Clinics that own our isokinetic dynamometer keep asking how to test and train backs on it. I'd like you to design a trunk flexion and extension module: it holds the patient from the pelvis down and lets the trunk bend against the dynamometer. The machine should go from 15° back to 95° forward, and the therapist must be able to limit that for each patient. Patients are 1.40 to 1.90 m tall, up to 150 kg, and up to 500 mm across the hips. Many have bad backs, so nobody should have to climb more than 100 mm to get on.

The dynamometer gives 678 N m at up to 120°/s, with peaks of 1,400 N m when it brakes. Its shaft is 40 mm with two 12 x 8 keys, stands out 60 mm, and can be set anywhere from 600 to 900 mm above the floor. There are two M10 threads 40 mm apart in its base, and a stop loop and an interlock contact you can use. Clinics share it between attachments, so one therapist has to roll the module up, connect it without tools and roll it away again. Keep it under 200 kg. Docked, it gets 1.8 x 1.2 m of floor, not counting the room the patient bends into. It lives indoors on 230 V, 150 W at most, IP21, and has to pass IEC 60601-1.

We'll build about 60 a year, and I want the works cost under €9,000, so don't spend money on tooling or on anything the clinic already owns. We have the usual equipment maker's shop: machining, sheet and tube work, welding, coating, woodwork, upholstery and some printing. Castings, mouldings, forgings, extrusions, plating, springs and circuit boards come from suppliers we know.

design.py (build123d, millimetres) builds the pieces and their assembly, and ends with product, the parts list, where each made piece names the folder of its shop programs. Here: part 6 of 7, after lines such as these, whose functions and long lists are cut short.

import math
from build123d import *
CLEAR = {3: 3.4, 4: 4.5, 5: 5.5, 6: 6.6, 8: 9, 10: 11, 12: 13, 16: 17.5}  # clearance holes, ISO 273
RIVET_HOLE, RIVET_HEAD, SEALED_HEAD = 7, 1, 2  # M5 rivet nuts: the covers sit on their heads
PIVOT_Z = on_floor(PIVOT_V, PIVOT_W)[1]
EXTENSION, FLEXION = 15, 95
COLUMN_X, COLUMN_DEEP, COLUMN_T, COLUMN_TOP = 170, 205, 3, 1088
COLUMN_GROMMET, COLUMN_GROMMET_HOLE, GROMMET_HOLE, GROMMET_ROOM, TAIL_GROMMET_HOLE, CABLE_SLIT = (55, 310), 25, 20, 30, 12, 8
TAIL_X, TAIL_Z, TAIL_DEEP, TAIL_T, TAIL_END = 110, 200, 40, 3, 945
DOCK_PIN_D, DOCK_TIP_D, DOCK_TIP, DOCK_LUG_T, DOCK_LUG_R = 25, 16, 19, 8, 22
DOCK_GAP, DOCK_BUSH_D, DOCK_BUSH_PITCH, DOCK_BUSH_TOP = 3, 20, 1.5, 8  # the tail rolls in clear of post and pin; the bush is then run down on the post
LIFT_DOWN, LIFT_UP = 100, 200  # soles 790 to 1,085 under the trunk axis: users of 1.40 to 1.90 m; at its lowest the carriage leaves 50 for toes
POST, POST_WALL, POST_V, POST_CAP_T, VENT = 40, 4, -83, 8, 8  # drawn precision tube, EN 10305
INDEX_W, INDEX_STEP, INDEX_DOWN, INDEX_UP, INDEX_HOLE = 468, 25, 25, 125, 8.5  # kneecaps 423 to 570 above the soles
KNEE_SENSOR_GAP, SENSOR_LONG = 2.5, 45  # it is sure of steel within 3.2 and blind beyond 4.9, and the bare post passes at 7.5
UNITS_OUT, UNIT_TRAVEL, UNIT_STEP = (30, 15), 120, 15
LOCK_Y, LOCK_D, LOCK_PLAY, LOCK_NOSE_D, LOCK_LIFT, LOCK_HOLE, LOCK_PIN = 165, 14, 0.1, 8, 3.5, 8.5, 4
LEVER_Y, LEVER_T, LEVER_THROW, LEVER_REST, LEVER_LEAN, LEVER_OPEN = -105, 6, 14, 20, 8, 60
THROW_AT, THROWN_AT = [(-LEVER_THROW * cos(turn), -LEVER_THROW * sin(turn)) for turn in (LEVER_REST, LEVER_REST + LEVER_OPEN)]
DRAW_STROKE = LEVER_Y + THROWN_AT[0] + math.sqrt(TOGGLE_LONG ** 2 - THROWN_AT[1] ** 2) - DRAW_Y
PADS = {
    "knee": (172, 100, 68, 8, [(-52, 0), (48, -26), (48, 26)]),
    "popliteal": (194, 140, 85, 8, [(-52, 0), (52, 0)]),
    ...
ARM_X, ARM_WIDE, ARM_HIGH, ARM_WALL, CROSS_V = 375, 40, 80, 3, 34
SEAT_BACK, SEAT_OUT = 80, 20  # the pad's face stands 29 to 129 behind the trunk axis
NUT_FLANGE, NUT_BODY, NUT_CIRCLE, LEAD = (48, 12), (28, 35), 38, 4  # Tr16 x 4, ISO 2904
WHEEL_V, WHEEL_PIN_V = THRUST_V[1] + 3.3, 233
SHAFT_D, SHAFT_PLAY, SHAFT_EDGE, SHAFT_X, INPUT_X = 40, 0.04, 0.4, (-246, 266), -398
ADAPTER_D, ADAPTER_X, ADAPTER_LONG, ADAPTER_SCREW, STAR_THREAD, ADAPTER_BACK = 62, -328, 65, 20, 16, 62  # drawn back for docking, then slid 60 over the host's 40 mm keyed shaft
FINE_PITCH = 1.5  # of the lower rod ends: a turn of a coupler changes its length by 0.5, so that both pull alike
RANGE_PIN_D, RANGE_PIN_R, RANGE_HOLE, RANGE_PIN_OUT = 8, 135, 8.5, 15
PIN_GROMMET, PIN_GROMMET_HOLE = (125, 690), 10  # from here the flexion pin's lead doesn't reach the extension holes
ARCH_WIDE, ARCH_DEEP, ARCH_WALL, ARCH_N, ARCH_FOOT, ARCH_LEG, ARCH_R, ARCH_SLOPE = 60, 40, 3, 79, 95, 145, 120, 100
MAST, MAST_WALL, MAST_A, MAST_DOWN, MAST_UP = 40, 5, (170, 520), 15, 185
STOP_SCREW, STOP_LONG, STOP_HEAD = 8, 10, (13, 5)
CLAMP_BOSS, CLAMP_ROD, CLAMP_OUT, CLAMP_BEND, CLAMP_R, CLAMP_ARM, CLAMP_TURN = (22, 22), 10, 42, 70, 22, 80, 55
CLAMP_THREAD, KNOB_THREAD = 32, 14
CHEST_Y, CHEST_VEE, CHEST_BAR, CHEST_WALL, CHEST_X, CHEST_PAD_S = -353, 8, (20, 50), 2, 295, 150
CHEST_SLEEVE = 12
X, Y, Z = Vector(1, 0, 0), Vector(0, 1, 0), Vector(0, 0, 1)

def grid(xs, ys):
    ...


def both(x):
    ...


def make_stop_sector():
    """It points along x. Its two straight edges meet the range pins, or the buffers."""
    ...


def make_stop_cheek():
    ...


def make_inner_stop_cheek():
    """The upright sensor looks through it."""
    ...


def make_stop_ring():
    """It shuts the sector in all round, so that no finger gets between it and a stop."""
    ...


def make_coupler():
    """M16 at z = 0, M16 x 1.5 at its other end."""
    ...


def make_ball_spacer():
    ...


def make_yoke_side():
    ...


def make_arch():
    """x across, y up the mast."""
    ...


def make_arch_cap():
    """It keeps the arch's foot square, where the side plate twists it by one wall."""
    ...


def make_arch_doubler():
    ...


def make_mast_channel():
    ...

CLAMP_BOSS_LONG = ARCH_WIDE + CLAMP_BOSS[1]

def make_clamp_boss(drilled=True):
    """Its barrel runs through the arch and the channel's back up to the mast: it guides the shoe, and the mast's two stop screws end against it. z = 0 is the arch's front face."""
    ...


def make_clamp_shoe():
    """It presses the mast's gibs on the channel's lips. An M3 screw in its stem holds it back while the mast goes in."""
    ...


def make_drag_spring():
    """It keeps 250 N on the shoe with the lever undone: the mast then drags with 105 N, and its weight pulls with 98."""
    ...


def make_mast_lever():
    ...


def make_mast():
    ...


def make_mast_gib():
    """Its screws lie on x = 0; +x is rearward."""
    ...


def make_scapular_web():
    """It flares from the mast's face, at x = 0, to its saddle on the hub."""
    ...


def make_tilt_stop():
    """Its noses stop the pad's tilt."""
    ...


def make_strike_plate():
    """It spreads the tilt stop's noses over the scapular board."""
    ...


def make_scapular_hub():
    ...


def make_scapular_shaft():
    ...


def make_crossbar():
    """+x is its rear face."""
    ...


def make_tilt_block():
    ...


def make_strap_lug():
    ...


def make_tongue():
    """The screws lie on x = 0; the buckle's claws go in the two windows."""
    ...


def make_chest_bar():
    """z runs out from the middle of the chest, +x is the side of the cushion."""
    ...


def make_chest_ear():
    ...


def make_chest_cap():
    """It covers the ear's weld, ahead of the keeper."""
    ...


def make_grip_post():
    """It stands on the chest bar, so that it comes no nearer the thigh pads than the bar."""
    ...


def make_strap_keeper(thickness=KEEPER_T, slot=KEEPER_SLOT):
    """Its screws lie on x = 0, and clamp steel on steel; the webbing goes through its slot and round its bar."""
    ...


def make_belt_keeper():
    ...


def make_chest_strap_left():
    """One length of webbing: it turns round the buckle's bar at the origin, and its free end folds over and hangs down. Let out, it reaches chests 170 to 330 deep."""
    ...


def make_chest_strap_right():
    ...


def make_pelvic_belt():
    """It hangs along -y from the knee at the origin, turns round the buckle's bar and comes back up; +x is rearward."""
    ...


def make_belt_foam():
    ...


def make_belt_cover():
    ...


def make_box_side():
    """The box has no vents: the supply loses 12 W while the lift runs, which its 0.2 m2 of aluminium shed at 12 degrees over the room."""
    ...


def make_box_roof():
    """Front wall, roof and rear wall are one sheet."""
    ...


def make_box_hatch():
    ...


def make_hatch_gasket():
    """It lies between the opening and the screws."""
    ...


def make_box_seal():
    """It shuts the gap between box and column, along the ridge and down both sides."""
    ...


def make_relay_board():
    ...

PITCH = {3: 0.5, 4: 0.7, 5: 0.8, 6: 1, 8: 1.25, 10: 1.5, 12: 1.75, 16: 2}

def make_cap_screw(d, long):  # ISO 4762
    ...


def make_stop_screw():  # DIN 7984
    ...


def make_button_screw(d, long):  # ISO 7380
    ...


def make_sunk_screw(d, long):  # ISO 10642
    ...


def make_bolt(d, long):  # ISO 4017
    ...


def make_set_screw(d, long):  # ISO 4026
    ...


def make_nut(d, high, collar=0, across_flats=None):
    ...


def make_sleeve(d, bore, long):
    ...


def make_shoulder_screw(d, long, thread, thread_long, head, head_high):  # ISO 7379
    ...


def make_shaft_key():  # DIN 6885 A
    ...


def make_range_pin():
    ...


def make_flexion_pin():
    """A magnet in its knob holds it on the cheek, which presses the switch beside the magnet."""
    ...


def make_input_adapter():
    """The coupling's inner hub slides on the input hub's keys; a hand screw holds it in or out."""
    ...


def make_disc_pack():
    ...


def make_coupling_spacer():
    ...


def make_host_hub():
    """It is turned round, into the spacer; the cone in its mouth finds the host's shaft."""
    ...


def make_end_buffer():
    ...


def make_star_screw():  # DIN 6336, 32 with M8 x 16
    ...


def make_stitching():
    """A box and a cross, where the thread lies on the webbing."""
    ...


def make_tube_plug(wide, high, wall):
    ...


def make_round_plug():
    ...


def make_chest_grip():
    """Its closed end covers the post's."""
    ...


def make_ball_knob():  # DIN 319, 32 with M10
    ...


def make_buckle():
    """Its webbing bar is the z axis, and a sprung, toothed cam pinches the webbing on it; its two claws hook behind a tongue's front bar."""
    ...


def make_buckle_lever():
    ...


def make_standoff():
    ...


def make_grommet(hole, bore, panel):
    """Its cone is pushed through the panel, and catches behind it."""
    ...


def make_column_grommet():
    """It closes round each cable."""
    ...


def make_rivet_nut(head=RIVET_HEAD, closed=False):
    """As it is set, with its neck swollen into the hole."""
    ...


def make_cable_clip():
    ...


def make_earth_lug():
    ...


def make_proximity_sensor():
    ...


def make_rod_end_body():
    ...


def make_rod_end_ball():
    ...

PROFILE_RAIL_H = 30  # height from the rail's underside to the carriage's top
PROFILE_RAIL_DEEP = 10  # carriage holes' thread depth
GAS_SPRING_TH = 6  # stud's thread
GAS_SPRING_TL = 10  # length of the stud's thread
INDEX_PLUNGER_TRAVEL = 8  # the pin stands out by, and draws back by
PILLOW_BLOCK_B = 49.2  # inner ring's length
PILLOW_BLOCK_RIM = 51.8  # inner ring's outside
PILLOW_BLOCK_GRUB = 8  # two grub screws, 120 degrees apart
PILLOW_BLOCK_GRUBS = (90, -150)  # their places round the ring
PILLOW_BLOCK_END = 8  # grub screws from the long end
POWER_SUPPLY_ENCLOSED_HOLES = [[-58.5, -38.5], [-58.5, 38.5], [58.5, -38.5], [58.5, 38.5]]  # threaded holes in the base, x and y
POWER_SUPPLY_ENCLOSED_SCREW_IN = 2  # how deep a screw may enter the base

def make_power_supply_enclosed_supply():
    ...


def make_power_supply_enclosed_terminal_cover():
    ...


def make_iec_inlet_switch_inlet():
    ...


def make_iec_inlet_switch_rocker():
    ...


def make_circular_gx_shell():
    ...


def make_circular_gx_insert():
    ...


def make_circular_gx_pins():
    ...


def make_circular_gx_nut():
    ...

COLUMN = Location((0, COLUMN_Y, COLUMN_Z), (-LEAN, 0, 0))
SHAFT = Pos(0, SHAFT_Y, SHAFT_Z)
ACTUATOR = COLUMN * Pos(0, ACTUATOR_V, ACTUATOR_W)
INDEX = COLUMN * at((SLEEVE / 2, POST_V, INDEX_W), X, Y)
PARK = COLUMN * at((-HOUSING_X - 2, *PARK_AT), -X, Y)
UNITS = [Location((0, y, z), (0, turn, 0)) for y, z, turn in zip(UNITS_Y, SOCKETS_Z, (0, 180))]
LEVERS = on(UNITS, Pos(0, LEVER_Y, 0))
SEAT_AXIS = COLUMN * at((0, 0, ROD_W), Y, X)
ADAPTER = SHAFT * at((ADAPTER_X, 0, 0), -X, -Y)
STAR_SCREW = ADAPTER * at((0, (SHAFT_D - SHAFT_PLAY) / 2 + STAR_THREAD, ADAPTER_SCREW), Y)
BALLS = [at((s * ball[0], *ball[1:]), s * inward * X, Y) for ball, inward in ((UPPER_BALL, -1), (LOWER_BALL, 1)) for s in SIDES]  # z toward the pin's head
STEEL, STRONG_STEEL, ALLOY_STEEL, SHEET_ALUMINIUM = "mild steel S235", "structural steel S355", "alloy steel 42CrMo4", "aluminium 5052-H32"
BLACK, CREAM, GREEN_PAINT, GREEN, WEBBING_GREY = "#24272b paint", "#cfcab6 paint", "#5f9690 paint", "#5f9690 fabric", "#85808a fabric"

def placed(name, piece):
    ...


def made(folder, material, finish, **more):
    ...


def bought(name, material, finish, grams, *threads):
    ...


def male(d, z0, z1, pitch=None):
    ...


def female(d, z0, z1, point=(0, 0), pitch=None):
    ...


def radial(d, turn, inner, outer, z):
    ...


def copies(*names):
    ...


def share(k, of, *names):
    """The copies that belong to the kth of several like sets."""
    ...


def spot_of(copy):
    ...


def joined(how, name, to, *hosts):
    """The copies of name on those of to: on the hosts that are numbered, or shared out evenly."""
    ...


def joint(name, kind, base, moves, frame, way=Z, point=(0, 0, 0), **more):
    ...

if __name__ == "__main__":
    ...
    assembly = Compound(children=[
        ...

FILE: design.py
        *placed("Stop sector", make_stop_sector()),  # Stop sector
        *placed("Stop ring", make_stop_ring()),  # Stop ring
        *placed("Inner stop cheek", make_inner_stop_cheek()),  # Inner stop cheek
        *placed("Stop cheek", make_stop_cheek()),  # Stop cheek
        *placed("Case bolt", make_bolt(10, 35)),  # Case bolt
        *placed("Case nut", make_nut(10, 8.4, 3)),  # Case nut
        *placed("Flexion pin", make_flexion_pin()),  # Flexion pin
        *placed("Range pin", make_range_pin()),  # Range pin
        *placed("End buffer", make_end_buffer()),  # End buffer
        *placed("Input adapter", make_input_adapter()),  # Input adapter
        *placed("Disc pack", make_disc_pack()),  # Disc pack
        *placed("Coupling spacer", make_coupling_spacer()),  # Coupling spacer
        *placed("Host hub", make_host_hub()),  # Host hub
        *placed("Adapter screw", make_star_screw()),  # Adapter screw
        *placed("Shaft key", make_shaft_key()),  # Shaft key
        *placed("Coupler", make_coupler()),  # Coupler
        *placed("Rod end", make_rod_end_body()),  # Rod end
        *placed("Rod end nut", make_nut(16, 8)),  # Rod end nut
        *placed("Rod end ball", make_rod_end_ball()),  # Rod end ball
        *placed("Fine rod end", make_rod_end_body()),  # Fine rod end
        *placed("Fine rod end nut", make_nut(16, 8)),  # Fine rod end nut
        *placed("Fine rod end ball", make_rod_end_ball()),  # Fine rod end ball
        *placed("Ball spacer", make_ball_spacer()),  # Ball spacer
        *placed("Crank pin", make_shoulder_screw(16, 40, 12, 18, 24, 10)),  # Crank pin
        *placed("Crank washer", make_sleeve(24, 13, 2.5)),  # Crank washer
        *placed("Crank nut", make_nut(12, 10.8, 3.6)),  # Crank nut
        *placed("Yoke side", make_yoke_side()),  # Yoke side
        *placed("Arch", make_arch()),  # Arch
        *placed("Arch cap", make_arch_cap()),  # Arch cap
        *placed("Arch doubler", make_arch_doubler()),  # Arch doubler
        *placed("Mast channel", make_mast_channel()),  # Mast channel
        *placed("Clamp boss", make_clamp_boss()),  # Clamp boss
        *placed("Clamp shoe", make_clamp_shoe()),  # Clamp shoe
        *placed("Drag spring", make_drag_spring()),  # Drag spring

        *placed("Mast lever", make_mast_lever()),  # Mast lever
        *placed("Ball knob", make_ball_knob()),  # Ball knob
        *placed("Mast", make_mast()),  # Mast
        *placed("Mast plug", make_tube_plug(MAST, MAST, MAST_WALL)),  # Mast plug
        *placed("Mast stop", make_stop_screw()),  # Mast stop
        *placed("Mast gib", make_mast_gib()),  # Mast gib
        *placed("Gib screw", make_sunk_screw(5, 10)),  # Gib screw
        *placed("Scapular web", make_scapular_web()),  # Scapular web
        *placed("Tilt stop", make_tilt_stop()),  # Tilt stop
        *placed("Scapular hub", make_scapular_hub()),  # Scapular hub
        *placed("Scapular shaft", make_scapular_shaft()),  # Scapular shaft
        *placed("Hub screw", make_set_screw(5, 5)),  # Hub screw
        *placed("Shaft plug", make_round_plug()),  # Shaft plug
        *placed("Crossbar", make_crossbar()),  # Crossbar
        *placed("Tilt block", make_tilt_block()),  # Tilt block
        *placed("Tilt block screw", make_button_screw(6, 16)),  # Tilt block screw
        *placed("Scapular screw", make_button_screw(6, 16)),  # Scapular screw
        *placed("Strike plate", make_strike_plate()),  # Strike plate
        *placed("Strap lug", make_strap_lug()),  # Strap lug
        *placed("Tongue", make_tongue()),  # Tongue
        *placed("Tongue screw", make_button_screw(6, 12)),  # Tongue screw
        *placed("Chest bar", make_chest_bar()),  # Chest bar
        *placed("Chest ear", make_chest_ear()),  # Chest ear
        *placed("Chest cap", make_chest_cap()),  # Chest cap
        *placed("Grip post", make_grip_post()),  # Grip post
        *placed("Chest grip", make_chest_grip()),  # Chest grip
        *placed("Chest sleeve", make_sleeve(CHEST_SLEEVE, CLEAR[6], CHEST_BAR[0] - CHEST_WALL)),  # Chest sleeve
        *placed("Chest screw", make_button_screw(6, 30)),  # Chest screw
        *placed("Chest strap left", make_chest_strap_left()),  # Chest strap left
        *placed("Chest strap right", make_chest_strap_right()),  # Chest strap right
        *placed("Strap keeper", make_strap_keeper()),  # Strap keeper
        *placed("Belt keeper", make_belt_keeper()),  # Belt keeper
        *placed("Keeper screw", make_button_screw(6, 12)),  # Keeper screw
        *placed("Belt screw", make_button_screw(6, 16)),  # Belt screw
        *placed("Strap stitching", make_stitching()),  # Strap stitching
        *placed("Pelvic belt", make_pelvic_belt()),  # Pelvic belt
        *placed("Belt foam", make_belt_foam()),  # Belt foam
        *placed("Belt cover", make_belt_cover()),  # Belt cover
        *placed("Buckle", make_buckle()),  # Buckle
        *placed("Buckle lever", make_buckle_lever()),  # Buckle lever
        *placed("Box side", make_box_side()),  # Box side
        *placed("Box roof", make_box_roof()),  # Box roof
        *placed("Box rivet nut", make_rivet_nut()),  # Box rivet nut
        *placed("Box screw", make_button_screw(5, 12)),  # Box screw
        *placed("Box seal", make_box_seal()),  # Box seal
        *placed("Box hatch", make_box_hatch()),  # Box hatch
        *placed("Hatch gasket", make_hatch_gasket()),  # Hatch gasket
        *placed("Hatch rivet nut", make_rivet_nut(SEALED_HEAD, closed=True)),  # Hatch rivet nut
        *placed("Hatch screw", make_button_screw(5, 16)),  # Hatch screw
        *placed("Power supply", make_power_supply_enclosed_supply()),  # Power supply
        *placed("Supply terminal cover", make_power_supply_enclosed_terminal_cover()),  # Supply terminal cover
        *placed("Supply washer", make_sleeve(7, 3.2, 0.5)),  # Supply washer
        *placed("Supply screw", make_button_screw(3, 5)),  # Supply screw
        *placed("Standoff", make_standoff()),  # Standoff
        *placed("Relay board", make_relay_board()),  # Relay board
        *placed("Board screw", make_cap_screw(3, 6)),  # Board screw
        *placed("Mains inlet", make_iec_inlet_switch_inlet()),  # Mains inlet
        *placed("Mains rocker", make_iec_inlet_switch_rocker()),  # Mains rocker
        *placed("Inlet screw", make_sunk_screw(3, 10)),  # Inlet screw
        *placed("Inlet nut", make_nut(3, 2.4)),  # Inlet nut
        *placed("Host socket shell", make_circular_gx_shell()),  # Host socket shell
        *placed("Host socket insert", make_circular_gx_insert()),  # Host socket insert
        *placed("Host socket pins", make_circular_gx_pins()),  # Host socket pins
        *placed("Host socket nut", make_circular_gx_nut()),  # Host socket nut
        *placed("Earth stud", make_sleeve(4, 0, 12)),  # Earth stud
        *placed("Earth lug", make_earth_lug()),  # Earth lug
        *placed("Earth nut", make_nut(4, 3.2, 1.8)),  # Earth nut
        *placed("Cable clip", make_cable_clip()),  # Cable clip
        *placed("Column grommet", make_column_grommet()),  # Column grommet
        *placed("Tube grommet", make_grommet(GROMMET_HOLE, 15, ARM_WALL)),  # Tube grommet
        *placed("Tail grommet", make_grommet(TAIL_GROMMET_HOLE, 6, TAIL_T)),  # Tail grommet
        *placed("Arm grommet", make_grommet(TAIL_GROMMET_HOLE, 6, ARM_WALL)),  # Arm grommet
        *placed("Pin grommet", make_grommet(PIN_GROMMET_HOLE, 4, COLUMN_T)),  # Pin grommet
        *placed("Dock sensor", make_proximity_sensor()),  # Dock sensor
        *placed("Sensor nut", make_nut(12, 6)),  # Sensor nut
        *placed("Knee sensor", make_proximity_sensor()),  # Knee sensor
        *placed("Knee sensor nut", make_nut(12, 6)),  # Knee sensor nut
        *placed("Upright sensor", make_proximity_sensor()),  # Upright sensor
        *placed("Upright sensor nut", make_nut(12, 6)),  # Upright sensor nut
    ])

    RAIL_NAME = "sliding profile guide 20, hard-anodised rail 680 long, carriage on polymer liners, 7.4 kN; the right-hand carriages float 1 each way"
    ACTUATOR_NAME = "electric linear actuator 24 V, 4 A, 6000 N push and pull, 5 mm/s, stroke 300, self-locking to 12 kN, with safety nut, soft start and overload cut-out"
    GAS_SPRING_NAME = "gas spring 6/15, stroke 160, length 385, 100 N, ball sockets"
    COUPLING_NAME = "double disc-pack coupling 128, packs 150 apart, 690 N m, 1400 peak, 1.3 degrees a pack, bores 40 H7 with two keyways, one hub reversed"
    SUPPLY_NAME = "enclosed medical power supply 24 V 150 W, 6.5 A, 159 x 97 x 38, IEC 60601-1, 2 MOPP, earth leakage under 0.3 mA"
    INLET_NAME = "IEC appliance inlet with switch and fuse in both poles, C14, 10 A, 2 x T3.15 A, IEC 60601-1, IP54 at the panel, screwed"
    pieces = {
        "Leg": made("leg", STEEL, BLACK),
        "Leg cap": made("leg_cap", STEEL, BLACK),
        "Nut plate": made("nut_plate", STEEL, BLACK),
        "Cross beam": made("cross_beam", STEEL, BLACK),
        "Beam cap": made("beam_cap", STEEL, BLACK),
        "Leg flange": made("leg_flange", STEEL, BLACK),
        "Leg bolt": {"bought": "ISO4762 M8x12"},
        "Castor head": bought("hooded swivel castor 100 x 25 with total lock, stem M12 x 25, 125 high, 150 kg", "zinc steel", "zinc steel", 130, male(12, 0, 25)),
        "Castor fork": bought("hooded swivel castor 100 x 25 with total lock, stem M12 x 25, 125 high, 150 kg", "zinc steel", "zinc steel", 300),
        "Castor wheel": bought("hooded swivel castor 100 x 25 with total lock, stem M12 x 25, 125 high, 150 kg", "rubber", "#6a6e70 rubber", 170),
        "Levelling foot": bought("levelling foot M12, pad 40, 150 high", "zinc steel", "zinc steel", 190, male(12, 22, 150)),
        "Docking foot": bought("levelling foot M12, pad 40, 75 high", "zinc steel", "zinc steel", 125, male(12, 22, 75)),
        "Foot nut": {"bought": "ISO4032 M12", "finish": "blackened steel"},
        "Tail": made("tail", STEEL, BLACK),
        "Tail plate": made("tail_plate", STEEL, BLACK),
        "Tail bolt": {"bought": "ISO4017 M10x25", "finish": "blackened steel"},
        "Tail nut": {"bought": "ISO7040 M10"},
        "Castor plate": made("castor_plate", STEEL, BLACK),
        "Castor boss": made("castor_boss", STEEL, BLACK),
        "Docking lug": made("docking_lug", STEEL, BLACK, threads=[female(DOCK_BUSH_D, 0, DOCK_LUG_T, pitch=DOCK_BUSH_PITCH)]),
        "Sensor guard": made("sensor_guard", STEEL, BLACK),
        "Strut": made("strut", STEEL, BLACK),
        "Strut foot": made("strut_foot", STEEL, BLACK),
        "Strut cheek": made("strut_cheek", STEEL, CREAM),
        "Strut sleeve": bought("steel spacer 18 x 12.5 x 46", "zinc steel", "zinc steel", 48),
        "Strut bolt": {"bought": "ISO4017 M12x80", "finish": "blackened steel"},
        "Strut nut": {"bought": "ISO7040 M12"},
        "Strut plug": bought("ribbed tube plug 50 x 50", "LDPE", "black plastic", 12),
        "Docking bar": made("docking_bar", STEEL, BLACK),
        "Docking bar plug": bought("ribbed tube plug 50 x 50", "LDPE", "black plastic", 12),
        "Docking post": made("docking_post", STEEL, BLACK),
        "Docking pin": made("docking_pin", STEEL, "zinc steel"),
        "Docking pin screw": {"bought": "ISO4762 M10x16"},
        "Docking bush": bought("hollow levelling screw M20 x 1.5, bore 12.1, knurled head 30", "zinc steel", "blackened steel", 40, male(DOCK_BUSH_D, DOCK_GAP, 1 - DOCK_LUG_T - DOCK_GAP, DOCK_BUSH_PITCH)),
        "Docking screw": bought("cylindrical hand screw 28 x 75, plain shank 12 x 18 above M12 x 17, with a cone point and a retaining cord", "steel and PA6", "black plastic", 110, male(12, -18, -30)),  # the shank fills the bush
        "Column side left": made("column_side_left", STEEL, CREAM),
        "Column side right": made("column_side_right", STEEL, CREAM),
        "Column floor": made("column_floor", STEEL, CREAM),
        "Bulkhead": made("bulkhead", STEEL, CREAM),
        "Actuator rib": made("actuator_rib", STRONG_STEEL, CREAM),
        "Rail bar": made("rail_bar", STEEL, CREAM),
        "Shaft plate": made("shaft_plate", STRONG_STEEL, CREAM),
        "Front cover": made("front_cover", SHEET_ALUMINIUM, CREAM),
        "Seat housing": made("seat_housing", SHEET_ALUMINIUM, CREAM),
        "Top cover": made("top_cover", SHEET_ALUMINIUM, CREAM),
        "Lower rear cover": made("lower_rear_cover", SHEET_ALUMINIUM, CREAM),
        "Upper rear cover": made("upper_rear_cover", SHEET_ALUMINIUM, CREAM),
        "Front rivet nut": bought("steel rivet nut M5 with a flat head, as set in 3 mm sheet", "zinc steel", "zinc steel", 2, female(5, -4.3, -9.8)),
        "Top rivet nut": bought("steel rivet nut M5 with a flat head, as set in 3 mm sheet", "zinc steel", "zinc steel", 2, female(5, -4.3, -9.8)),
        "Rear rivet nut": bought("steel rivet nut M5 with a flat head, as set in 3 mm sheet", "zinc steel", "zinc steel", 2, female(5, -4.3, -9.8)),
        "Front cover screw": {"bought": "ISO7380 M5x12", "finish": "zinc steel"},
        "Top cover screw": {"bought": "ISO7380 M5x12", "finish": "zinc steel"},
        "Rear cover screw": {"bought": "ISO7380 M5x12", "finish": "zinc steel"},
        "Height scale": made("height_scale", SHEET_ALUMINIUM, "#d5d0bd anodised aluminium"),
        "Torque scale": made("torque_scale", SHEET_ALUMINIUM, "#d5d0bd anodised aluminium"),
        "Rail": bought(RAIL_NAME, "aluminium", "aluminium", 500),
        "Rail block": bought(RAIL_NAME, "aluminium", "aluminium", 160, *[female(5, PROFILE_RAIL_H, PROFILE_RAIL_H - PROFILE_RAIL_DEEP, point) for point in grid(both(18), both(16))]),
        "Rail screw": {"bought": "ISO4762 M5x16"},
        "Block screw": {"bought": "ISO4762 M5x16"},
        "Actuator housing": bought(ACTUATOR_NAME, "aluminium and zinc", "aluminium", 1900),
        "Actuator motor": bought(ACTUATOR_NAME, "steel", "black paint", 900),
        "Actuator rod": bought(ACTUATOR_NAME, "stainless steel", "chrome", 1200),
        "Actuator pin": bought("shoulder screw 12 x 35, M10, ISO 7379, 12.9", "alloy steel 12.9", "blackened steel", 55, male(10, 0, -16)),
        "Actuator nut": {"bought": "ISO7040 M10"},
        "Carriage cheek": made("carriage_cheek", STRONG_STEEL, BLACK),
        "Scale pointer": made("scale_pointer", STEEL, BLACK),
        "Lift bar": made("lift_bar", STRONG_STEEL, BLACK),
        "Carriage tube": made("carriage_tube", STRONG_STEEL, BLACK),
        "Plate bar": made("plate_bar", STEEL, BLACK),
        "Post": made("post", STRONG_STEEL, BLACK),
        "Post cap": made("post_cap", STEEL, BLACK),
        "Tie bar": made("tie_bar", STEEL, BLACK),
        "Tie screw": {"bought": "ISO7380 M10x25", "finish": "blackened steel"},
        "Post screw": {"bought": "ISO10642 M10x30", "finish": "blackened steel"},
        "Post stop": made("post_stop", STEEL, BLACK),
        "Post boss": made("post_boss", STEEL, BLACK),
        "Footplate": made("footplate", SHEET_ALUMINIUM, BLACK),
        "Footplate screw": {"bought": "ISO10642 M6x16", "finish": "blackened steel"},
        "Foot mat": made("foot_mat", "rubber", "black rubber"),
        "Heel cup": made("heel_cup", "PA12", "black plastic"),
        "Heel cup screw": {"bought": "TAPPING 3.9x19"},
        "Footplate bumper": bought("rubber bumper 25 x 25, stud M6 x 8", "rubber NR", "black rubber", 22, male(6, 0, -8)),
        "Popliteal sleeve": made("popliteal_sleeve", STRONG_STEEL, BLACK),
        "Sleeve liner": bought("ribbed telescope liner for square tube 50 x 2 on 40, 30 long", "acetal (POM)", "black plastic", 22),
        "Plunger boss": made("plunger_boss", STEEL, BLACK),
        "Sleeve boss": made("sleeve_boss", STEEL, BLACK),
        "Gas spring tube": bought(GAS_SPRING_NAME, STEEL, "black paint", 95),
        "Gas spring tube stud": bought(GAS_SPRING_NAME, "zinc steel", "zinc steel", 6, male(GAS_SPRING_TH, 0, -GAS_SPRING_TL)),
        "Gas spring rod": bought(GAS_SPRING_NAME, "steel C35", "chrome", 49),
        "Gas spring rod stud": bought(GAS_SPRING_NAME, "zinc steel", "zinc steel", 6, male(GAS_SPRING_TH, 0, -GAS_SPRING_TL)),
        "Plunger body": bought("index plunger M16x1.5, pin 8, travel 8, spring return, no rest position", "zinc steel", "zinc steel", 35, male(16, -1, -26, 1.5)),
        "Plunger pin": bought("index plunger M16x1.5, pin 8, travel 8, spring return, no rest position", "steel pin, blackened, with a pa6 knob", "black", 35),
        "Parking plunger body": bought("index plunger M16x1.5, pin 8, travel 8, with rest position and a two-wire position sensor, 24 V, closed when drawn", "zinc steel", "zinc steel", 40, male(16, -1, -26, 1.5)),
        "Parking plunger pin": bought("index plunger M16x1.5, pin 8, travel 8, with rest position and a two-wire position sensor, 24 V, closed when drawn", "steel pin, blackened, with a pa6 knob", "black", 35),
        "Popliteal plate": made("popliteal_plate", STRONG_STEEL, BLACK),
        "Plate rib": made("plate_rib", STRONG_STEEL, BLACK),
        "Slide pointer": made("slide_pointer", STEEL, BLACK),
        "Popliteal screw": {"bought": "ISO7380 M6x20", "finish": "blackened steel"},
        "Socket": made("socket", STRONG_STEEL, BLACK),
        "Pad stem": made("pad_stem", STEEL, BLACK),
        "Stem nose": made("stem_nose", STEEL, BLACK),
        "Draw bar": made("draw_bar", STRONG_STEEL, "nickel"),
        "Lock bolt": made("lock_bolt", ALLOY_STEEL, "blackened steel"),
        "Bolt pin": bought("hardened dowel pin 4 m6 x 12, steel, ISO 8734", "hardened steel, 60 HRC", "ground steel", 1.2),
        "Lock spring": made("lock_spring", "spring steel", "bright steel"),
        "Pad bar": made("pad_bar", STEEL, BLACK),
        "Knee plate": made("knee_plate", STEEL, BLACK),
        "Knee bar screw": {"bought": "ISO7380 M6x25", "finish": "zinc steel"},
        "Knee screw": {"bought": "ISO7380 M6x16", "finish": "zinc steel"},
        "Clamp arm": made("clamp_arm", STRONG_STEEL, "nickel"),
        "Clamp arm screw": {"bought": "ISO7380 M6x12", "finish": "zinc steel"},
        "Clamp lever": made("clamp_lever", STRONG_STEEL, "nickel"),
        "Lever grip": bought("push-on grip 30 x 86 for flat bar 18 x 6", "rubber", "black rubber", 55),
        "Lever pivot": bought("shoulder screw 8 x 20, M6, ISO 7379, 12.9", "alloy steel 12.9", "zinc steel", 15, male(6, 0, -11)),
        "Lever nut": {"bought": "ISO7040 M6"},
        "Toggle link": made("toggle_link", STRONG_STEEL, "nickel"),
        "Throw pin": bought("hardened dowel pin 6 m6 x 12, steel, ISO 8734", "hardened steel, 60 HRC", "ground steel", 2.7),
        "Draw pin": bought("hardened dowel pin 6 m6 x 12, steel, ISO 8734", "hardened steel, 60 HRC", "ground steel", 2.7),
        "Knee board": made("knee_board", "plywood", GREEN_PAINT),
        "Knee foam": made("knee_foam", "foam", "#e0d8b0 foam"),
        "Knee cover": made("knee_cover", "fabric", GREEN),
        "Popliteal board": made("popliteal_board", "plywood", GREEN_PAINT),
        "Popliteal foam": made("popliteal_foam", "foam", "#e0d8b0 foam"),
        "Popliteal cover": made("popliteal_cover", "fabric", GREEN),
        "Spacer board": made("spacer_board", "plywood", GREEN_PAINT),
        "Spacer foam": made("spacer_foam", "foam", "#e0d8b0 foam"),
        "Spacer cover": made("spacer_cover", "fabric", GREEN),
        "Seat board": made("seat_board", "plywood", GREEN_PAINT),
        "Seat foam": made("seat_foam", "foam", "#e0d8b0 foam"),
        "Seat cover": made("seat_cover", "fabric", GREEN),
        "Scapular board": made("scapular_board", "plywood", GREEN_PAINT),
        "Scapular foam": made("scapular_foam", "foam", "#e0d8b0 foam"),
        "Scapular cover": made("scapular_cover", "fabric", GREEN),
        "Chest board": made("chest_board", "plywood", GREEN_PAINT),
        "Chest foam": made("chest_foam", "foam", "#e0d8b0 foam"),
        "Chest cover": made("chest_cover", "fabric", GREEN),
        "Knee tee nut": bought("tee nut M6 x 9, four prongs, steel", "mild steel", "zinc steel", 3.8, female(6, -7.7, 1.3)),
        "Popliteal tee nut": bought("tee nut M6 x 9, four prongs, steel", "mild steel", "zinc steel", 3.8, female(6, -7.7, 1.3)),
        "Seat tee nut": bought("tee nut M6 x 9, four prongs, steel", "mild steel", "zinc steel", 3.8, female(6, -7.7, 1.3)),
        "Scapular tee nut": bought("tee nut M6 x 9, four prongs, steel", "mild steel", "zinc steel", 3.8, female(6, -7.7, 1.3)),
        "Chest tee nut": bought("tee nut M6 x 9, four prongs, steel", "mild steel", "zinc steel", 3.8, female(6, -7.7, 1.3)),
        "Pivot arm": made("pivot_arm", STRONG_STEEL, BLACK),
        "Arm cross tube": made("arm_cross_tube", STRONG_STEEL, BLACK),
        "Mitre plate": made("mitre_plate", STRONG_STEEL, BLACK),
        "Nut strip": made("nut_strip", STEEL, BLACK),
        "Arm lug": made("arm_lug", STEEL, BLACK),
        "Lug shim": made("lug_shim", "stainless steel 304", "stainless steel"),
        "Lug screw": {"bought": "ISO7380 M10x16", "finish": "zinc steel"},
        "Top plate": made("top_plate", STEEL, BLACK),
        "Pivot housing": made("pivot_housing", STEEL, BLACK),
        "Bearing outer ring": bought("sealed spherical roller bearing 22208-2RS, 40 x 80 x 28", "bearing steel 100Cr6", "bright steel", 370),
        "Bearing inner ring": bought("sealed spherical roller bearing 22208-2RS, 40 x 80 x 28", "bearing steel 100Cr6", "bright steel", 200),
        "Pivot cap": made("pivot_cap", "aluminium 6061-T6", "#26282b anodised aluminium"),
        "Pivot cap screw": {"bought": "ISO7380 M4x12", "finish": "blackened steel"},
        "Stub shaft": made("stub_shaft", "steel C45", "blackened steel"),
        "Stub shim": made("stub_shim", "stainless steel 304", "stainless steel"),
        "Stub screw": {"bought": "ISO4762 M8x20", "finish": "blackened steel"},
        "End washer": made("end_washer", STEEL, "zinc steel"),
        "End screw": {"bought": "ISO7380 M8x16", "finish": "blackened steel"},
        "Pointer": bought("conical rubber bumper 24 x 30, stud M8 x 10", "rubber NR", "black rubber", 18, male(8, 0, -10)),
        "Switch plate": made("switch_plate", STEEL, BLACK),
        "Switch box": made("switch_box", "PA12", "black plastic"),
        "Switch box screw": {"bought": "TAPPING 3.9x13"},
        "Stop button body": bought("emergency stop button 22 mm, 40 mm head, twist release, 2 NC", "pa6", "black plastic", 14, male(22, -13, -0.5, 1.5)),
        "Stop button head": bought("emergency stop button 22 mm, 40 mm head, twist release, 2 NC", "pa6", "red plastic", 14),
        "Stop button nut": bought("emergency stop button 22 mm, 40 mm head, twist release, 2 NC", "pa6", "grey plastic", 4, female(22, -8, -2, pitch=1.5)),
        "Stop button contacts": bought("emergency stop button 22 mm, 40 mm head, twist release, 2 NC", "pa6", "grey plastic", 28),
        "Lift switch": bought("rocker switch 31 x 25, momentary (on)-off-(on), 16 A", "pa66", "black plastic", 10.9),
        "Lift switch rocker": bought("rocker switch 31 x 25, momentary (on)-off-(on), 16 A", "pa66", "black plastic", 3.6),
        "Seat guide": made("seat_guide", "aluminium 6061-T6", "aluminium"),
        "Thrust block": made("thrust_block", "aluminium 6061-T6", "aluminium"),
        "Guide screw": {"bought": "ISO4762 M6x55"},
        "Thrust block screw": {"bought": "ISO4762 M8x25"},
        "Rod bush": bought("wrapped bush 20 x 23 x 20, PTFE lined", "steel, bronze and PTFE", "bronze", 15),
        "Thrust bush": bought("flanged sintered bush 12 x 18 x 15", "sintered bronze", "bronze", 19),
        "Seat rod": made("seat_rod", "stainless steel 303", "stainless steel"),
        "Seat plate": made("seat_plate", STEEL, BLACK),
        "Seat rod screw": {"bought": "ISO7380 M8x16", "finish": "blackened steel"},
        "Seat screw": {"bought": "ISO7380 M6x16", "finish": "blackened steel"},
        "Seat bridge": made("seat_bridge", STRONG_STEEL, "zinc steel"),
        "Bridge screw": {"bought": "ISO4762 M8x25"},
        "Lead screw": bought("lead screw Tr16 x 4 with flanged bronze nut, end machined to 12", "steel C45", "bright steel", 290),
        "Lead nut": bought("lead screw Tr16 x 4 with flanged bronze nut, end machined to 12", "bronze", "bronze", 240),
        "Lead nut screw": {"bought": "ISO4762 M5x20"},
        "Handwheel": bought("disc handwheel 100 with handle, bore 12", "PA6 with a steel hub", "black plastic", 190),
        "Handwheel pin": {"bought": "ISO2338 4x28"},
        "Pillow block": bought("pillow block bearing unit for a 40 mm shaft, series 208, locked by grub screws, 29.6 kN", "cast iron", "black paint", 1380),
        "Pillow block outer ring": bought("pillow block bearing unit for a 40 mm shaft, series 208, locked by grub screws, 29.6 kN", "bearing steel 100Cr6 with rubber seals", "bright steel", 341),
        "Pillow block inner ring": bought("pillow block bearing unit for a 40 mm shaft, series 208, locked by grub screws, 29.6 kN", "bearing steel 100Cr6", "bright steel", 279, *[radial(PILLOW_BLOCK_GRUB, turn, SHAFT_D / 2, PILLOW_BLOCK_RIM / 2, PILLOW_BLOCK_B - PILLOW_BLOCK_END) for turn in PILLOW_BLOCK_GRUBS]),
        "Grub screw": {"bought": "ISO4026 M8x6"},
        "Pillow bolt": {"bought": "ISO4017 M16x45", "finish": "blackened steel"},
        "Pillow nut": {"bought": "ISO4032 M16"},
        "Cross shaft": made("cross_shaft", ALLOY_STEEL, "blackened steel"),
        "Cross pin": bought("heavy coiled spring pin 12 x 60, ISO 8748", "spring steel", "blackened steel", 40),
        "Crank hub": made("crank_hub", STEEL, BLACK),
        "Input hub": made("input_hub", STRONG_STEEL, BLACK),
        "Crank arm": made("crank_arm", STRONG_STEEL, BLACK),
        "Stop sector": made("stop_sector", STRONG_STEEL, BLACK),
        "Stop ring": made("stop_ring", STEEL, CREAM),
        "Inner stop cheek": made("inner_stop_cheek", STRONG_STEEL, CREAM),
        "Stop cheek": made("stop_cheek", STRONG_STEEL, CREAM),
        "Case bolt": {"bought": "ISO4017 M10x35"},
        "Case nut": {"bought": "ISO7040 M10"},
        "Flexion pin": bought("hardened locking pin 8 x 17.5 with a magnet and a seat switch in its knob, 1 NO + 1 NC, 24 V, 1 A, on a four-core lead", "hardened steel", "red paint", 35),
        "Range pin": bought("hardened locking pin 8 x 17.5 with a magnet in its knob", "hardened steel", "red paint", 22),
        "End buffer": bought("polyurethane buffer block 50 x 20 x 10, 90 Shore A", "TPU", "black rubber", 12),
        "Input adapter": bought(COUPLING_NAME, "steel C45", "blackened steel", 1600, radial(8, 90, SHAFT_D / 2, ADAPTER_D / 2, ADAPTER_SCREW)),
        "Disc pack": bought(COUPLING_NAME, "stainless spring steel 301", "stainless steel", 240),
        "Coupling spacer": bought(COUPLING_NAME, "steel C45", "blackened steel", 2220),
        "Host hub": bought(COUPLING_NAME, "steel C45", "blackened steel", 1660),
        "Adapter screw": bought("star knob screw 32, M8 x 16, DIN 6336", "steel and PA6", "black plastic", 20, male(8, 0, -STAR_THREAD)),
        "Shaft key": bought("parallel key 12 x 8 x 100, DIN 6885 A", "steel C45", "bright steel", 73),
        "Coupler": made("coupler", "aluminium 6061-T6", "#26282b anodised aluminium"),
        "Rod end": bought("rod end M16, male, right-hand, bore 16, 23.2 kN", "zinc steel", "blackened steel", 132, male(16, -26, -66)),
        "Rod end nut": {"bought": "ISO4035 M16", "finish": "blackened steel"},
        "Rod end ball": bought("rod end M16, male, right-hand, bore 16, 23.2 kN", "bearing steel 100Cr6", "bright steel", 52),
        "Fine rod end": bought("rod end M16 x 1.5, male, right-hand, bore 16, 23.2 kN", "zinc steel", "blackened steel", 132, male(16, -26, -66, FINE_PITCH)),
        "Fine rod end nut": {"bought": "ISO4035 M16x1.5", "finish": "blackened steel"},
        "Fine rod end ball": bought("rod end M16 x 1.5, male, right-hand, bore 16, 23.2 kN", "bearing steel 100Cr6", "bright steel", 52),
        "Ball spacer": made("ball_spacer", ALLOY_STEEL, "zinc steel"),
        "Crank pin": bought("shoulder screw 16 x 40, M12, ISO 7379, 12.9", "alloy steel 12.9", "blackened steel", 108, male(12, 0, -18)),
        "Crank washer": {"bought": "ISO7089 M12"},
        "Crank nut": {"bought": "ISO7040 M12"},
        "Yoke side": made("yoke_side", STRONG_STEEL, BLACK),
        "Arch": made("arch", STRONG_STEEL, BLACK),
        "Arch cap": made("arch_cap", STRONG_STEEL, BLACK),
        "Arch doubler": made("arch_doubler", STEEL, BLACK),
        "Mast channel": made("mast_channel", STRONG_STEEL, BLACK),
        "Clamp boss": made("clamp_boss", STEEL, BLACK, threads=[female(CLAMP_ROD, ARCH_WIDE, CLAMP_BOSS_LONG)]),
        "Clamp shoe": made("clamp_shoe", "brass C360", "brass"),
        "Drag spring": made("drag_spring", "spring steel", "bright steel"),
        "Mast lever": made("mast_lever", ALLOY_STEEL, "blackened steel", threads=[male(CLAMP_ROD, 0, CLAMP_THREAD)]),
        "Ball knob": bought("ball knob 32, M10, DIN 319", "bakelite", "black plastic", 22, female(10, 0, 15)),
        "Mast": made("mast", STRONG_STEEL, BLACK),
        "Mast plug": bought("ribbed tube plug 40 x 40, wall 5", "LDPE", "black plastic", 8),
        "Mast stop": bought("low-head socket cap screw M8 x 10, DIN 7984, 8.8", "steel 8.8", "blackened steel", 8, male(STOP_SCREW, 0, -STOP_LONG)),
        "Mast gib": made("mast_gib", STRONG_STEEL, "blackened steel"),
        "Gib screw": {"bought": "ISO10642 M5x10", "finish": "blackened steel"},
        "Scapular web": made("scapular_web", STRONG_STEEL, BLACK),
        "Tilt stop": made("tilt_stop", STEEL, BLACK),
        "Scapular hub": made("scapular_hub", STEEL, BLACK),
        "Scapular shaft": made("scapular_shaft", STRONG_STEEL, "zinc steel"),
        "Hub screw": {"bought": "ISO4026 M5x5"},
        "Shaft plug": bought("soft round tube plug 32", "TPE", "black plastic", 5),
        "Crossbar": made("crossbar", STEEL, BLACK),
        "Tilt block": made("tilt_block", "acetal (POM)", "#e6e0d2 plastic"),
        "Tilt block screw": {"bought": "ISO7380 M6x16", "finish": "zinc steel"},
        "Scapular screw": {"bought": "ISO7380 M6x16", "finish": "blackened steel"},
        "Strike plate": made("strike_plate", STEEL, BLACK),
        "Strap lug": made("strap_lug", STEEL, BLACK),
        "Tongue": made("tongue", "stainless steel 304", "stainless steel"),
        "Tongue screw": {"bought": "ISO7380 M6x12", "finish": "blackened steel"},
        "Chest bar": made("chest_bar", STRONG_STEEL, BLACK),
        "Chest ear": made("chest_ear", STEEL, BLACK),
        "Chest cap": made("chest_cap", "stainless steel 304", "stainless steel"),
        "Grip post": made("grip_post", STRONG_STEEL, BLACK),
        "Chest grip": bought("push-on grip 28 x 102 for round tube 16, with a closed end", "rubber", "black rubber", 50),
        "Chest sleeve": bought("steel spacer 12 x 6.6 x 18", "zinc steel", "zinc steel", 11),
        "Chest screw": {"bought": "ISO7380 M6x30", "finish": "zinc steel"},
        "Chest strap left": made("chest_strap_left", "fabric", WEBBING_GREY, flexible=True),
        "Chest strap right": made("chest_strap_right", "fabric", WEBBING_GREY, flexible=True),
        "Strap keeper": made("strap_keeper", STRONG_STEEL, BLACK),
        "Belt keeper": made("belt_keeper", STRONG_STEEL, BLACK),
        "Keeper screw": {"bought": "ISO7380 M6x12", "finish": "blackened steel"},
        "Belt screw": {"bought": "ISO7380 M6x16", "finish": "blackened steel"},
        "Strap stitching": {**bought("bonded polyester thread, Tex 135, sewn in a box and cross", "fabric", WEBBING_GREY, 0.3), "flexible": True},
        "Pelvic belt": made("pelvic_belt", "fabric", WEBBING_GREY, flexible=True),
        "Belt foam": made("belt_foam", "foam", "#e0d8b0 foam"),
        "Belt cover": made("belt_cover", "fabric", GREEN),
        "Buckle": bought("quick-release snap-hook buckle with sprung cam adjuster, 50 mm, 5 kN", "zinc steel", "zinc steel", 115),
        "Buckle lever": bought("quick-release snap-hook buckle with sprung cam adjuster, 50 mm, 5 kN", "PA6", "black plastic", 7),
        "Box side": made("box_side", SHEET_ALUMINIUM, CREAM),
        "Box roof": made("box_roof", SHEET_ALUMINIUM, CREAM),
        "Box rivet nut": bought("steel rivet nut M5 with a flat head, as set in 3 mm sheet", "zinc steel", "zinc steel", 2, female(5, -4.3, -9.8)),
        "Box screw": {"bought": "ISO7380 M5x12", "finish": "zinc steel"},
        "Box seal": made("box_seal", "foam", "#2a2c2e foam"),
        "Box hatch": made("box_hatch", "ABS V0", "#cfcab6 plastic"),
        "Hatch gasket": made("hatch_gasket", "foam", "#2a2c2e foam"),
        "Hatch rivet nut": bought("closed-end steel rivet nut M5 with a seal under its flat head, as set in 1.5 mm sheet", "zinc steel", "zinc steel", 3, female(5, -4.3, -11.5)),
        "Hatch screw": {"bought": "ISO7380 M5x16", "finish": "zinc steel"},
        "Power supply": bought(SUPPLY_NAME, "aluminium", "aluminium", 600, *[female(3, 0, POWER_SUPPLY_ENCLOSED_SCREW_IN, point) for point in POWER_SUPPLY_ENCLOSED_HOLES]),
        "Supply terminal cover": bought(SUPPLY_NAME, "pc", "clear", 2),
        "Supply washer": {"bought": "ISO7089 M3"},
        "Supply screw": {"bought": "ISO7380 M3x5"},
        "Standoff": bought("hexagon standoff M3 x 10, male and female", "brass", "brass", 2, male(3, 0, -6), female(3, 10, 4)),
        "Relay board": made("relay_board", "FR4", "green plastic"),
        "Board screw": {"bought": "ISO4762 M3x6"},
        "Mains inlet": bought(INLET_NAME, "pa6", "black plastic", 28),
        "Mains rocker": bought(INLET_NAME, "pc", "red plastic", 1.5),
        "Inlet screw": {"bought": "ISO10642 M3x10", "finish": "blackened steel"},
        "Inlet nut": {"bought": "ISO4032 M3"},
        "Host socket shell": bought("GX aviation connector, 16 mm panel socket, 4 pins, 125 V, 5 A", "zinc alloy, nickel plated", "nickel", 9.6, male(16, 0, 11.5, 1)),
        "Host socket insert": bought("GX aviation connector, 16 mm panel socket, 4 pins, 125 V, 5 A", "phenolic", "black plastic", 1.2),
        "Host socket pins": bought("GX aviation connector, 16 mm panel socket, 4 pins, 125 V, 5 A", "brass, silver plated", "brass", 1),
        "Host socket nut": bought("GX aviation connector, 16 mm panel socket, 4 pins, 125 V, 5 A", "brass, nickel plated", "nickel", 1.4, female(16, 2, 4, pitch=1)),
        "Earth stud": {"bought": "STUD M4x12"},
        "Earth lug": bought("ring terminal M4, earth", "copper", "tin", 1),
        "Earth nut": {"bought": "ISO10511 M4"},
        "Cable clip": bought("self-adhesive cable clip 25 x 25, with a latch", "PA6", "white plastic", 2),
        "Column grommet": bought("split push-in grommet for seven cables of 3 to 6, hole 25, panel 1.5", "rubber", "black rubber", 3),
        "Tube grommet": bought("push-in grommet, hole 20, bore 15, panel 3", "rubber", "black rubber", 3),
        "Tail grommet": bought("push-in grommet, hole 12, bore 6, panel 3", "rubber", "black rubber", 1),
        "Arm grommet": bought("push-in grommet, hole 12, bore 6, panel 3", "rubber", "black rubber", 1),
        "Pin grommet": bought("push-in grommet, hole 10, bore 4, panel 3", "rubber", "black rubber", 1),
        "Dock sensor": bought("inductive proximity sensor M12 x 1, 4 mm, two-wire, 24 V, normally open", "brass, nickel plated", "nickel", 25, male(12, 0, -SENSOR_LONG, 1)),
        "Sensor nut": {"bought": "ISO4035 M12x1"},
        "Knee sensor": bought("inductive proximity sensor M12 x 1, flush, 4 mm, three-wire PNP, 24 V, 200 mA, normally closed", "brass, nickel plated", "nickel", 25, male(12, 0, -SENSOR_LONG, 1)),
        "Knee sensor nut": {"bought": "ISO4035 M12x1"},
        "Upright sensor": bought("inductive proximity sensor M12 x 1, flush, 4 mm, three-wire PNP, 24 V, 200 mA, normally open", "brass, nickel plated", "nickel", 25, male(12, 0, -SENSOR_LONG, 1)),
        "Upright sensor nut": {"bought": "ISO4035 M12x1"},
    }

    PIN_PIECES = ("Ball spacer", "Crank pin", "Crank washer", "Crank nut")
    UNIT_NAMES = {1: "thigh", 2: "tibial"}
    SIDE_NAMES = {1: "left", 2: "right"}
    END_PINS = {"flexion": "Flexion pin-1", "extension": "Range pin-1"}
    COUPLING = copies("Input adapter", "Disc pack", "Coupling spacer", "Host hub")
    CASTOR_NAMES = {1: "left", 2: "right", 3: "tail"}

    bodies = {
        "frame": ["Column side left-1"],
        "yoke": copies("Yoke side", "Arch", "Arch cap", "Arch doubler", "Mast channel", "Clamp boss", "Clamp shoe", "Drag spring", "Stub shaft", "Stub shim", "Stub screw", "End washer", "End screw", "Pointer", "Bearing inner ring", "Rod end ball") + share(1, 2, *PIN_PIECES),
        "cross shaft": copies("Cross shaft", "Cross pin", "Crank hub", "Input hub", "Crank arm", "Stop sector", "Shaft key", "Pillow block inner ring", "Grub screw", "Fine rod end ball") + share(2, 2, *PIN_PIECES),
        "adapter": COUPLING,
        "adapter screw": ["Adapter screw-1"],
        **{f"{name} pin": [pin] for name, pin in END_PINS.items()},
        **{f"{name} coupler": share(k, 2, "Coupler", "Rod end", "Rod end nut", "Fine rod end", "Fine rod end nut") for k, name in SIDE_NAMES.items()},
        "mast lever": copies("Mast lever", "Ball knob"),
        "mast": copies("Mast", "Mast plug", "Mast stop", "Mast gib", "Gib screw", "Scapular web", "Tilt stop", "Scapular hub", "Scapular shaft", "Hub screw", "Shaft plug"),
        "chest restraint": copies("Crossbar", "Tilt block", "Tilt block screw", "Scapular board", "Scapular foam", "Scapular cover", "Scapular tee nut", "Scapular screw", "Strike plate", "Strap lug", "Chest bar", "Chest ear", "Chest cap", "Grip post", "Chest grip",
                                  "Chest board", "Chest foam", "Chest cover", "Chest tee nut", "Chest sleeve", "Chest screw", "Chest strap left", "Chest strap right", "Strap keeper", "Keeper screw")
                           + [copy for k in SIDE_NAMES for copy in share(k, 3, "Tongue", "Tongue screw", "Strap stitching", "Buckle", "Buckle lever")],
        "carriage": copies("Rail block", "Block screw", "Actuator rod", "Carriage cheek", "Scale pointer", "Lift bar", "Carriage tube", "Plate bar", "Post", "Post cap", "Tie bar", "Tie screw", "Post screw", "Post stop", "Post boss",
                           "Gas spring rod", "Gas spring rod stud", "Footplate", "Footplate screw", "Foot mat", "Heel cup", "Heel cup screw", "Footplate bumper")
                    + ["Actuator pin-2", "Actuator nut-2"],
        "popliteal slide": copies("Popliteal sleeve", "Sleeve liner", "Sleeve boss", "Gas spring tube", "Gas spring tube stud", "Popliteal plate", "Plate rib", "Slide pointer", "Popliteal screw", "Socket",
                                  "Popliteal board", "Popliteal foam", "Popliteal cover", "Popliteal tee nut", "Spacer board", "Spacer foam", "Spacer cover") + ["Plunger boss-1", "Plunger body-1"],
        "index pin": ["Plunger pin-1"],
        "parking pin": ["Parking plunger pin-1"],
        **{f"{name} unit": share(k, 2, "Pad stem", "Stem nose", "Lock spring", "Pad bar", "Knee plate", "Knee bar screw", "Knee screw", "Knee board", "Knee foam", "Knee cover", "Knee tee nut", "Clamp arm", "Clamp arm screw", "Lever pivot", "Lever nut") for k, name in UNIT_NAMES.items()},
        **{f"{name} lever": share(k, 2, "Clamp lever", "Lever grip", "Throw pin") for k, name in UNIT_NAMES.items()},
        **{f"{name} toggle": share(k, 2, "Toggle link") for k, name in UNIT_NAMES.items()},
        **{f"{name} draw bar": share(k, 2, "Draw bar", "Draw pin") for k, name in UNIT_NAMES.items()},
        **{f"{name} bolt": share(k, 2, "Lock bolt", "Bolt pin") for k, name in UNIT_NAMES.items()},
        "seat": copies("Seat rod", "Seat plate", "Seat housing", "Seat rod screw", "Seat screw", "Seat board", "Seat foam", "Seat cover", "Seat tee nut", "Seat bridge", "Bridge screw", "Lead nut", "Lead nut screw"),
        "handwheel": copies("Lead screw", "Handwheel", "Handwheel pin"),
        **{f"{name} castor {part}": [f"Castor {part}-{k}"] for k, name in CASTOR_NAMES.items() for part in ("fork", "wheel")},
        "stop button": ["Stop button head-1"],
        "lift rocker": ["Lift switch rocker-1"],
    }

    joins = [
        *joined("weld", "Leg cap", "Leg"), *joined("weld", "Nut plate", "Leg", 1, 1, 2, 2), *joined("weld", "Cross beam", "Leg"), *joined("weld", "Beam cap", "Cross beam"), *joined("weld", "Leg flange", "Cross beam"),
        *joined("weld", "Tail plate", "Tail"), *joined("weld", "Castor plate", "Tail"), *joined("weld", "Castor boss", "Castor plate"), *joined("weld", "Docking lug", "Tail"), *joined("weld", "Sensor guard", "Tail"), *joined("weld", "Strut foot", "Strut"),
        *joined("weld", "Nut plate", "Docking bar", 0, 0, 0, 0, 1, 1), *joined("weld", "Docking post", "Docking bar"),
        *[join for name in ("Column floor", "Bulkhead", "Actuator rib", "Shaft plate") for wall in ("Column side left", "Column side right") for join in joined("weld", name, wall)],
        *joined("weld", "Actuator rib", "Column floor"), *joined("weld", "Rail bar", "Column side left", 1), *joined("weld", "Rail bar", "Column side right", 0, 1), *joined("weld", "Strut cheek", "Shaft plate"),
        *joined("weld", "Carriage cheek", "Lift bar"), *joined("weld", "Carriage cheek", "Carriage tube"), *joined("weld", "Carriage cheek", "Plate bar", 1, 1), *joined("weld", "Carriage cheek", "Plate bar", 2, 2), *joined("weld", "Post", "Carriage tube"), *joined("weld", "Post cap", "Post"),
        *joined("weld", "Scale pointer", "Carriage cheek"), *joined("weld", "Post stop", "Post"), *joined("weld", "Post boss", "Post"), *joined("weld", "Sleeve boss", "Popliteal sleeve"),
        *joined("weld", "Plunger boss", "Popliteal sleeve", 1), *joined("weld", "Popliteal plate", "Popliteal sleeve"), *joined("weld", "Socket", "Popliteal plate"),
        *joined("weld", "Plate rib", "Popliteal plate"), *joined("weld", "Slide pointer", "Popliteal plate"), *joined("weld", "Plate rib", "Socket", 1, 1), *joined("weld", "Plate rib", "Socket", 2, 2),
        *joined("weld", "Pad stem", "Pad bar"), *joined("weld", "Stem nose", "Pad stem"), *joined("weld", "Knee plate", "Pad bar"),
        *joined("weld", "Nut strip", "Arm cross tube"), *joined("weld", "Mitre plate", "Arm cross tube"), *joined("weld", "Pivot arm", "Mitre plate"), *joined("weld", "Pivot housing", "Pivot arm"), *joined("weld", "Arm lug", "Arm cross tube"), *joined("weld", "Arm lug", "Top plate"), *joined("weld", "Top plate", "Arm cross tube"),
        *joined("weld", "Switch plate", "Arm cross tube"), *joined("weld", "Plunger boss", "Pivot arm", 0, 2),
        *joined("weld", "Crank arm", "Crank hub", 1), *joined("weld", "Crank arm", "Input hub", 0, 1), *joined("weld", "Stop sector", "Input hub"), *joined("weld", "Stop ring", "Inner stop cheek"),
        *joined("weld", "Arch cap", "Arch"), *joined("weld", "Yoke side", "Arch"), *joined("weld", "Yoke side", "Arch cap"), *joined("weld", "Arch doubler", "Arch"), *joined("weld", "Mast channel", "Arch"), *joined("weld", "Clamp boss", "Arch"), *joined("weld", "Clamp boss", "Mast channel"),
        *joined("weld", "Scapular web", "Mast"), *joined("weld", "Scapular web", "Scapular hub"), *joined("weld", "Tilt stop", "Scapular hub"), *joined("weld", "Strap lug", "Crossbar"),
        *joined("weld", "Chest bar", "Chest bar", 2), *joined("weld", "Chest ear", "Chest bar"), *joined("weld", "Grip post", "Chest bar"),
        *joined("press", "Strut plug", "Strut"), *joined("press", "Docking bar plug", "Docking bar"), *joined("press", "Sleeve liner", "Popliteal sleeve"), *joined("press", "Mast plug", "Mast"), *joined("press", "Shaft plug", "Scapular shaft"),
        *joined("press", "Bearing outer ring", "Pivot housing"), *joined("press", "Bearing inner ring", "Stub shaft"), *joined("press", "Rod bush", "Seat guide"), *joined("press", "Thrust bush", "Thrust block"),

        *joined("press", "Cross pin", "Cross shaft"), *joined("press", "Throw pin", "Clamp lever"), *joined("press", "Draw pin", "Draw bar"), *joined("press", "Bolt pin", "Lock bolt"), *joined("press", "Shaft key", "Input hub"), *joined("press", "Lever grip", "Clamp lever"), *joined("press", "Chest grip", "Grip post"), *joined("press", "Handwheel pin", "Handwheel"),
        *joined("weld", "Box side", "Box roof"), *joined("snap", "Lift switch", "Switch box"), *joined("snap", "Tail grommet", "Tail"), *joined("snap", "Arm grommet", "Pivot arm", 2), *joined("snap", "Pin grommet", "Column side right"), *joined("press", "Tube grommet", "Arm cross tube"), *joined("snap", "Column grommet", "Lower rear cover"), *joined("press", "Host socket insert", "Host socket shell"),
        *[join for kind in PADS if PADS[kind][4] for join in joined("press", f"{kind.title()} tee nut", f"{kind.title()} board")],
        *joined("press", "Earth stud", "Tail", 1, 1), *joined("press", "Earth stud", "Box roof", 0, 0, 1),
        # Rivet nuts are upset behind the sheet
        *joined("crimp", "Front rivet nut", "Column floor", 1, 0, 1, 0), *joined("crimp", "Front rivet nut", "Bulkhead", 0, 1, 0, 1), *joined("crimp", "Top rivet nut", "Arm cross tube"), *joined("crimp", "Box rivet nut", "Tail"), *joined("crimp", "Hatch rivet nut", "Box roof"),
        *[[nut, f"Column side {name}-1", "crimp"] for k, name in SIDE_NAMES.items() for nut in share(k, 2, "Rear rivet nut")],
        *joined("glue", "Cable clip", "Column side left", 1, 1, 1), *joined("glue", "Cable clip", "Column floor", 0, 0, 0, 1), *joined("glue", "Cable clip", "Tail", 0, 0, 0, 0, 1, 1), *joined("glue", "Cable clip", "Bulkhead", 0, 0, 0, 0, 0, 0, 1, 1, 1),
        *[[clip, "Column side right-1", "glue"] for clip in copies("Cable clip")[9:]],
        *joined("glue", "End buffer", "Stop ring"), *joined("glue", "Strike plate", "Scapular board"), *joined("glue", "Chest cap", "Chest ear"), *joined("glue", "Box seal", "Box roof"), *joined("glue", "Hatch gasket", "Box roof"),
        # The vinyl is drawn round its board and stapled to the back
        *[join for kind in PADS for layer in ("foam", "cover") for join in joined("glue", f"{kind.title()} {layer}", f"{kind.title()} board")],
        *joined("glue", "Spacer board", "Socket", 1, 1), *joined("glue", "Spacer board", "Socket", 2, 2), *joined("glue", "Foot mat", "Footplate"), *joined("glue", "Height scale", "Column side left"), *joined("glue", "Torque scale", "Column side right"), *joined("glue", "Belt foam", "Pelvic belt"),
        *joined("sew", "Belt cover", "Pelvic belt"),
        *[join for strap, seam, keeper in zip(copies("Chest strap left", "Chest strap right", "Pelvic belt"), copies("Strap stitching"), copies("Strap keeper", "Belt keeper")) for join in ([seam, strap, "sew"], [strap, keeper, "tie"])],
        # Webbing runs round the bar of a buckle's adjuster, whose cam grips it, and the buckle latches on its tongue
        *joined("tie", "Chest strap left", "Buckle", 1), *joined("tie", "Chest strap right", "Buckle", 2), *joined("tie", "Pelvic belt", "Buckle", 3), *joined("linked", "Buckle", "Tongue", 1, 2),
    ]

    UNIT_IN = dict(zip(UNIT_NAMES, UNITS_OUT))
    joints = [
        # The parking pin holds the yoke only while the module is undocked; the host starts only once it is drawn, and then holds and drives the yoke.
        # With the flexion pin in its rest and the other one out, the trunk has its whole range, between the buffers.
        joint("trunk", "hinge", "frame", "yoke", Pos(0, 0, PIVOT_Z), X, range=[-EXTENSION, FLEXION], holds_by=["Parking plunger pin-1", "Yoke side-2"],
              after={"parking pin": INDEX_PLUNGER_TRAVEL, **{f"{name} pin": RANGE_PIN_OUT for name in END_PINS}}),
        *[joint(f"{name} pin", "slide", "frame", f"{name} pin", spot_of(pin), range=[0, RANGE_PIN_OUT], comes_out=True) for name, pin in END_PINS.items()],
        joint("cross shaft", "hinge", "frame", "cross shaft", SHAFT, X),
        joint("adapter", "slide", "cross shaft", "adapter", ADAPTER, -Z, range=[0, ADAPTER_BACK], after={"adapter screw": 180}, holds_by=["Adapter screw-1", "Input hub-1"], comes_out=True),
        joint("adapter screw", "screw", "adapter", "adapter screw", STAR_SCREW, range=[0, 360 * STAR_THREAD / PITCH[8]], pitch=PITCH[8], comes_out=True),
        # The couplers end in ball joints, which stand 4 degrees askew
        *[joint(f"{name} coupler", "hinge", "yoke", f"{name} coupler", Pos(BALLS[k - 1].position), X) for k, name in SIDE_NAMES.items()],
        joint("parking pin", "slide", "frame", "parking pin", PARK, range=[0, INDEX_PLUNGER_TRAVEL], holds_by=["Parking plunger pin-1", "Parking plunger body-1"]),
        joint("lift", "slide", "frame", "carriage", ACTUATOR, range=[-LIFT_DOWN, LIFT_UP]),
        joint("index pin", "slide", "popliteal slide", "index pin", INDEX, range=[0, INDEX_PLUNGER_TRAVEL]),
        joint("popliteal", "slide", "carriage", "popliteal slide", COLUMN, Z, (0, POST_V, INDEX_W), range=[-INDEX_DOWN, INDEX_UP], after={"index pin": INDEX_PLUNGER_TRAVEL}, holds_by=["Plunger pin-1", "Post-1"]),
        *[one for k, name in UNIT_NAMES.items() for one in (
            joint(name, "slide", "popliteal slide", f"{name} unit", UNITS[k - 1], -Y, range=[-UNIT_IN[k], UNIT_TRAVEL - UNIT_IN[k]], after={f"{name} lever": LEVER_OPEN}, holds_by=[f"Lock bolt-{k}", f"Socket-{k}"], comes_out=True),
            joint(f"{name} lever", "hinge", f"{name} unit", f"{name} lever", LEVERS[k - 1], X, range=[0, LEVER_OPEN]),
            joint(f"{name} toggle", "hinge", f"{name} lever", f"{name} toggle", LEVERS[k - 1], X, (0, *THROW_AT)),
            joint(f"{name} draw bar", "slide", f"{name} unit", f"{name} draw bar", UNITS[k - 1], Y, range=[0, round(DRAW_STROKE, 2)]),
            joint(f"{name} bolt", "slide", f"{name} unit", f"{name} bolt", UNITS[k - 1], Z, (0, LOCK_Y, 0), range=[-LOCK_LIFT, 0]))],
        joint("handwheel", "hinge", "frame", "handwheel", SEAT_AXIS, Z, (0, 0, WHEEL_V), range=[-360 * SEAT_BACK / LEAD, 360 * SEAT_OUT / LEAD], holds_by=["Lead screw-1", "Lead nut-1"]),
        joint("seat", "slide", "frame", "seat", SEAT_AXIS, -Z, range=[-SEAT_BACK, SEAT_OUT], holds_by=["Lead nut-1", "Lead screw-1"]),
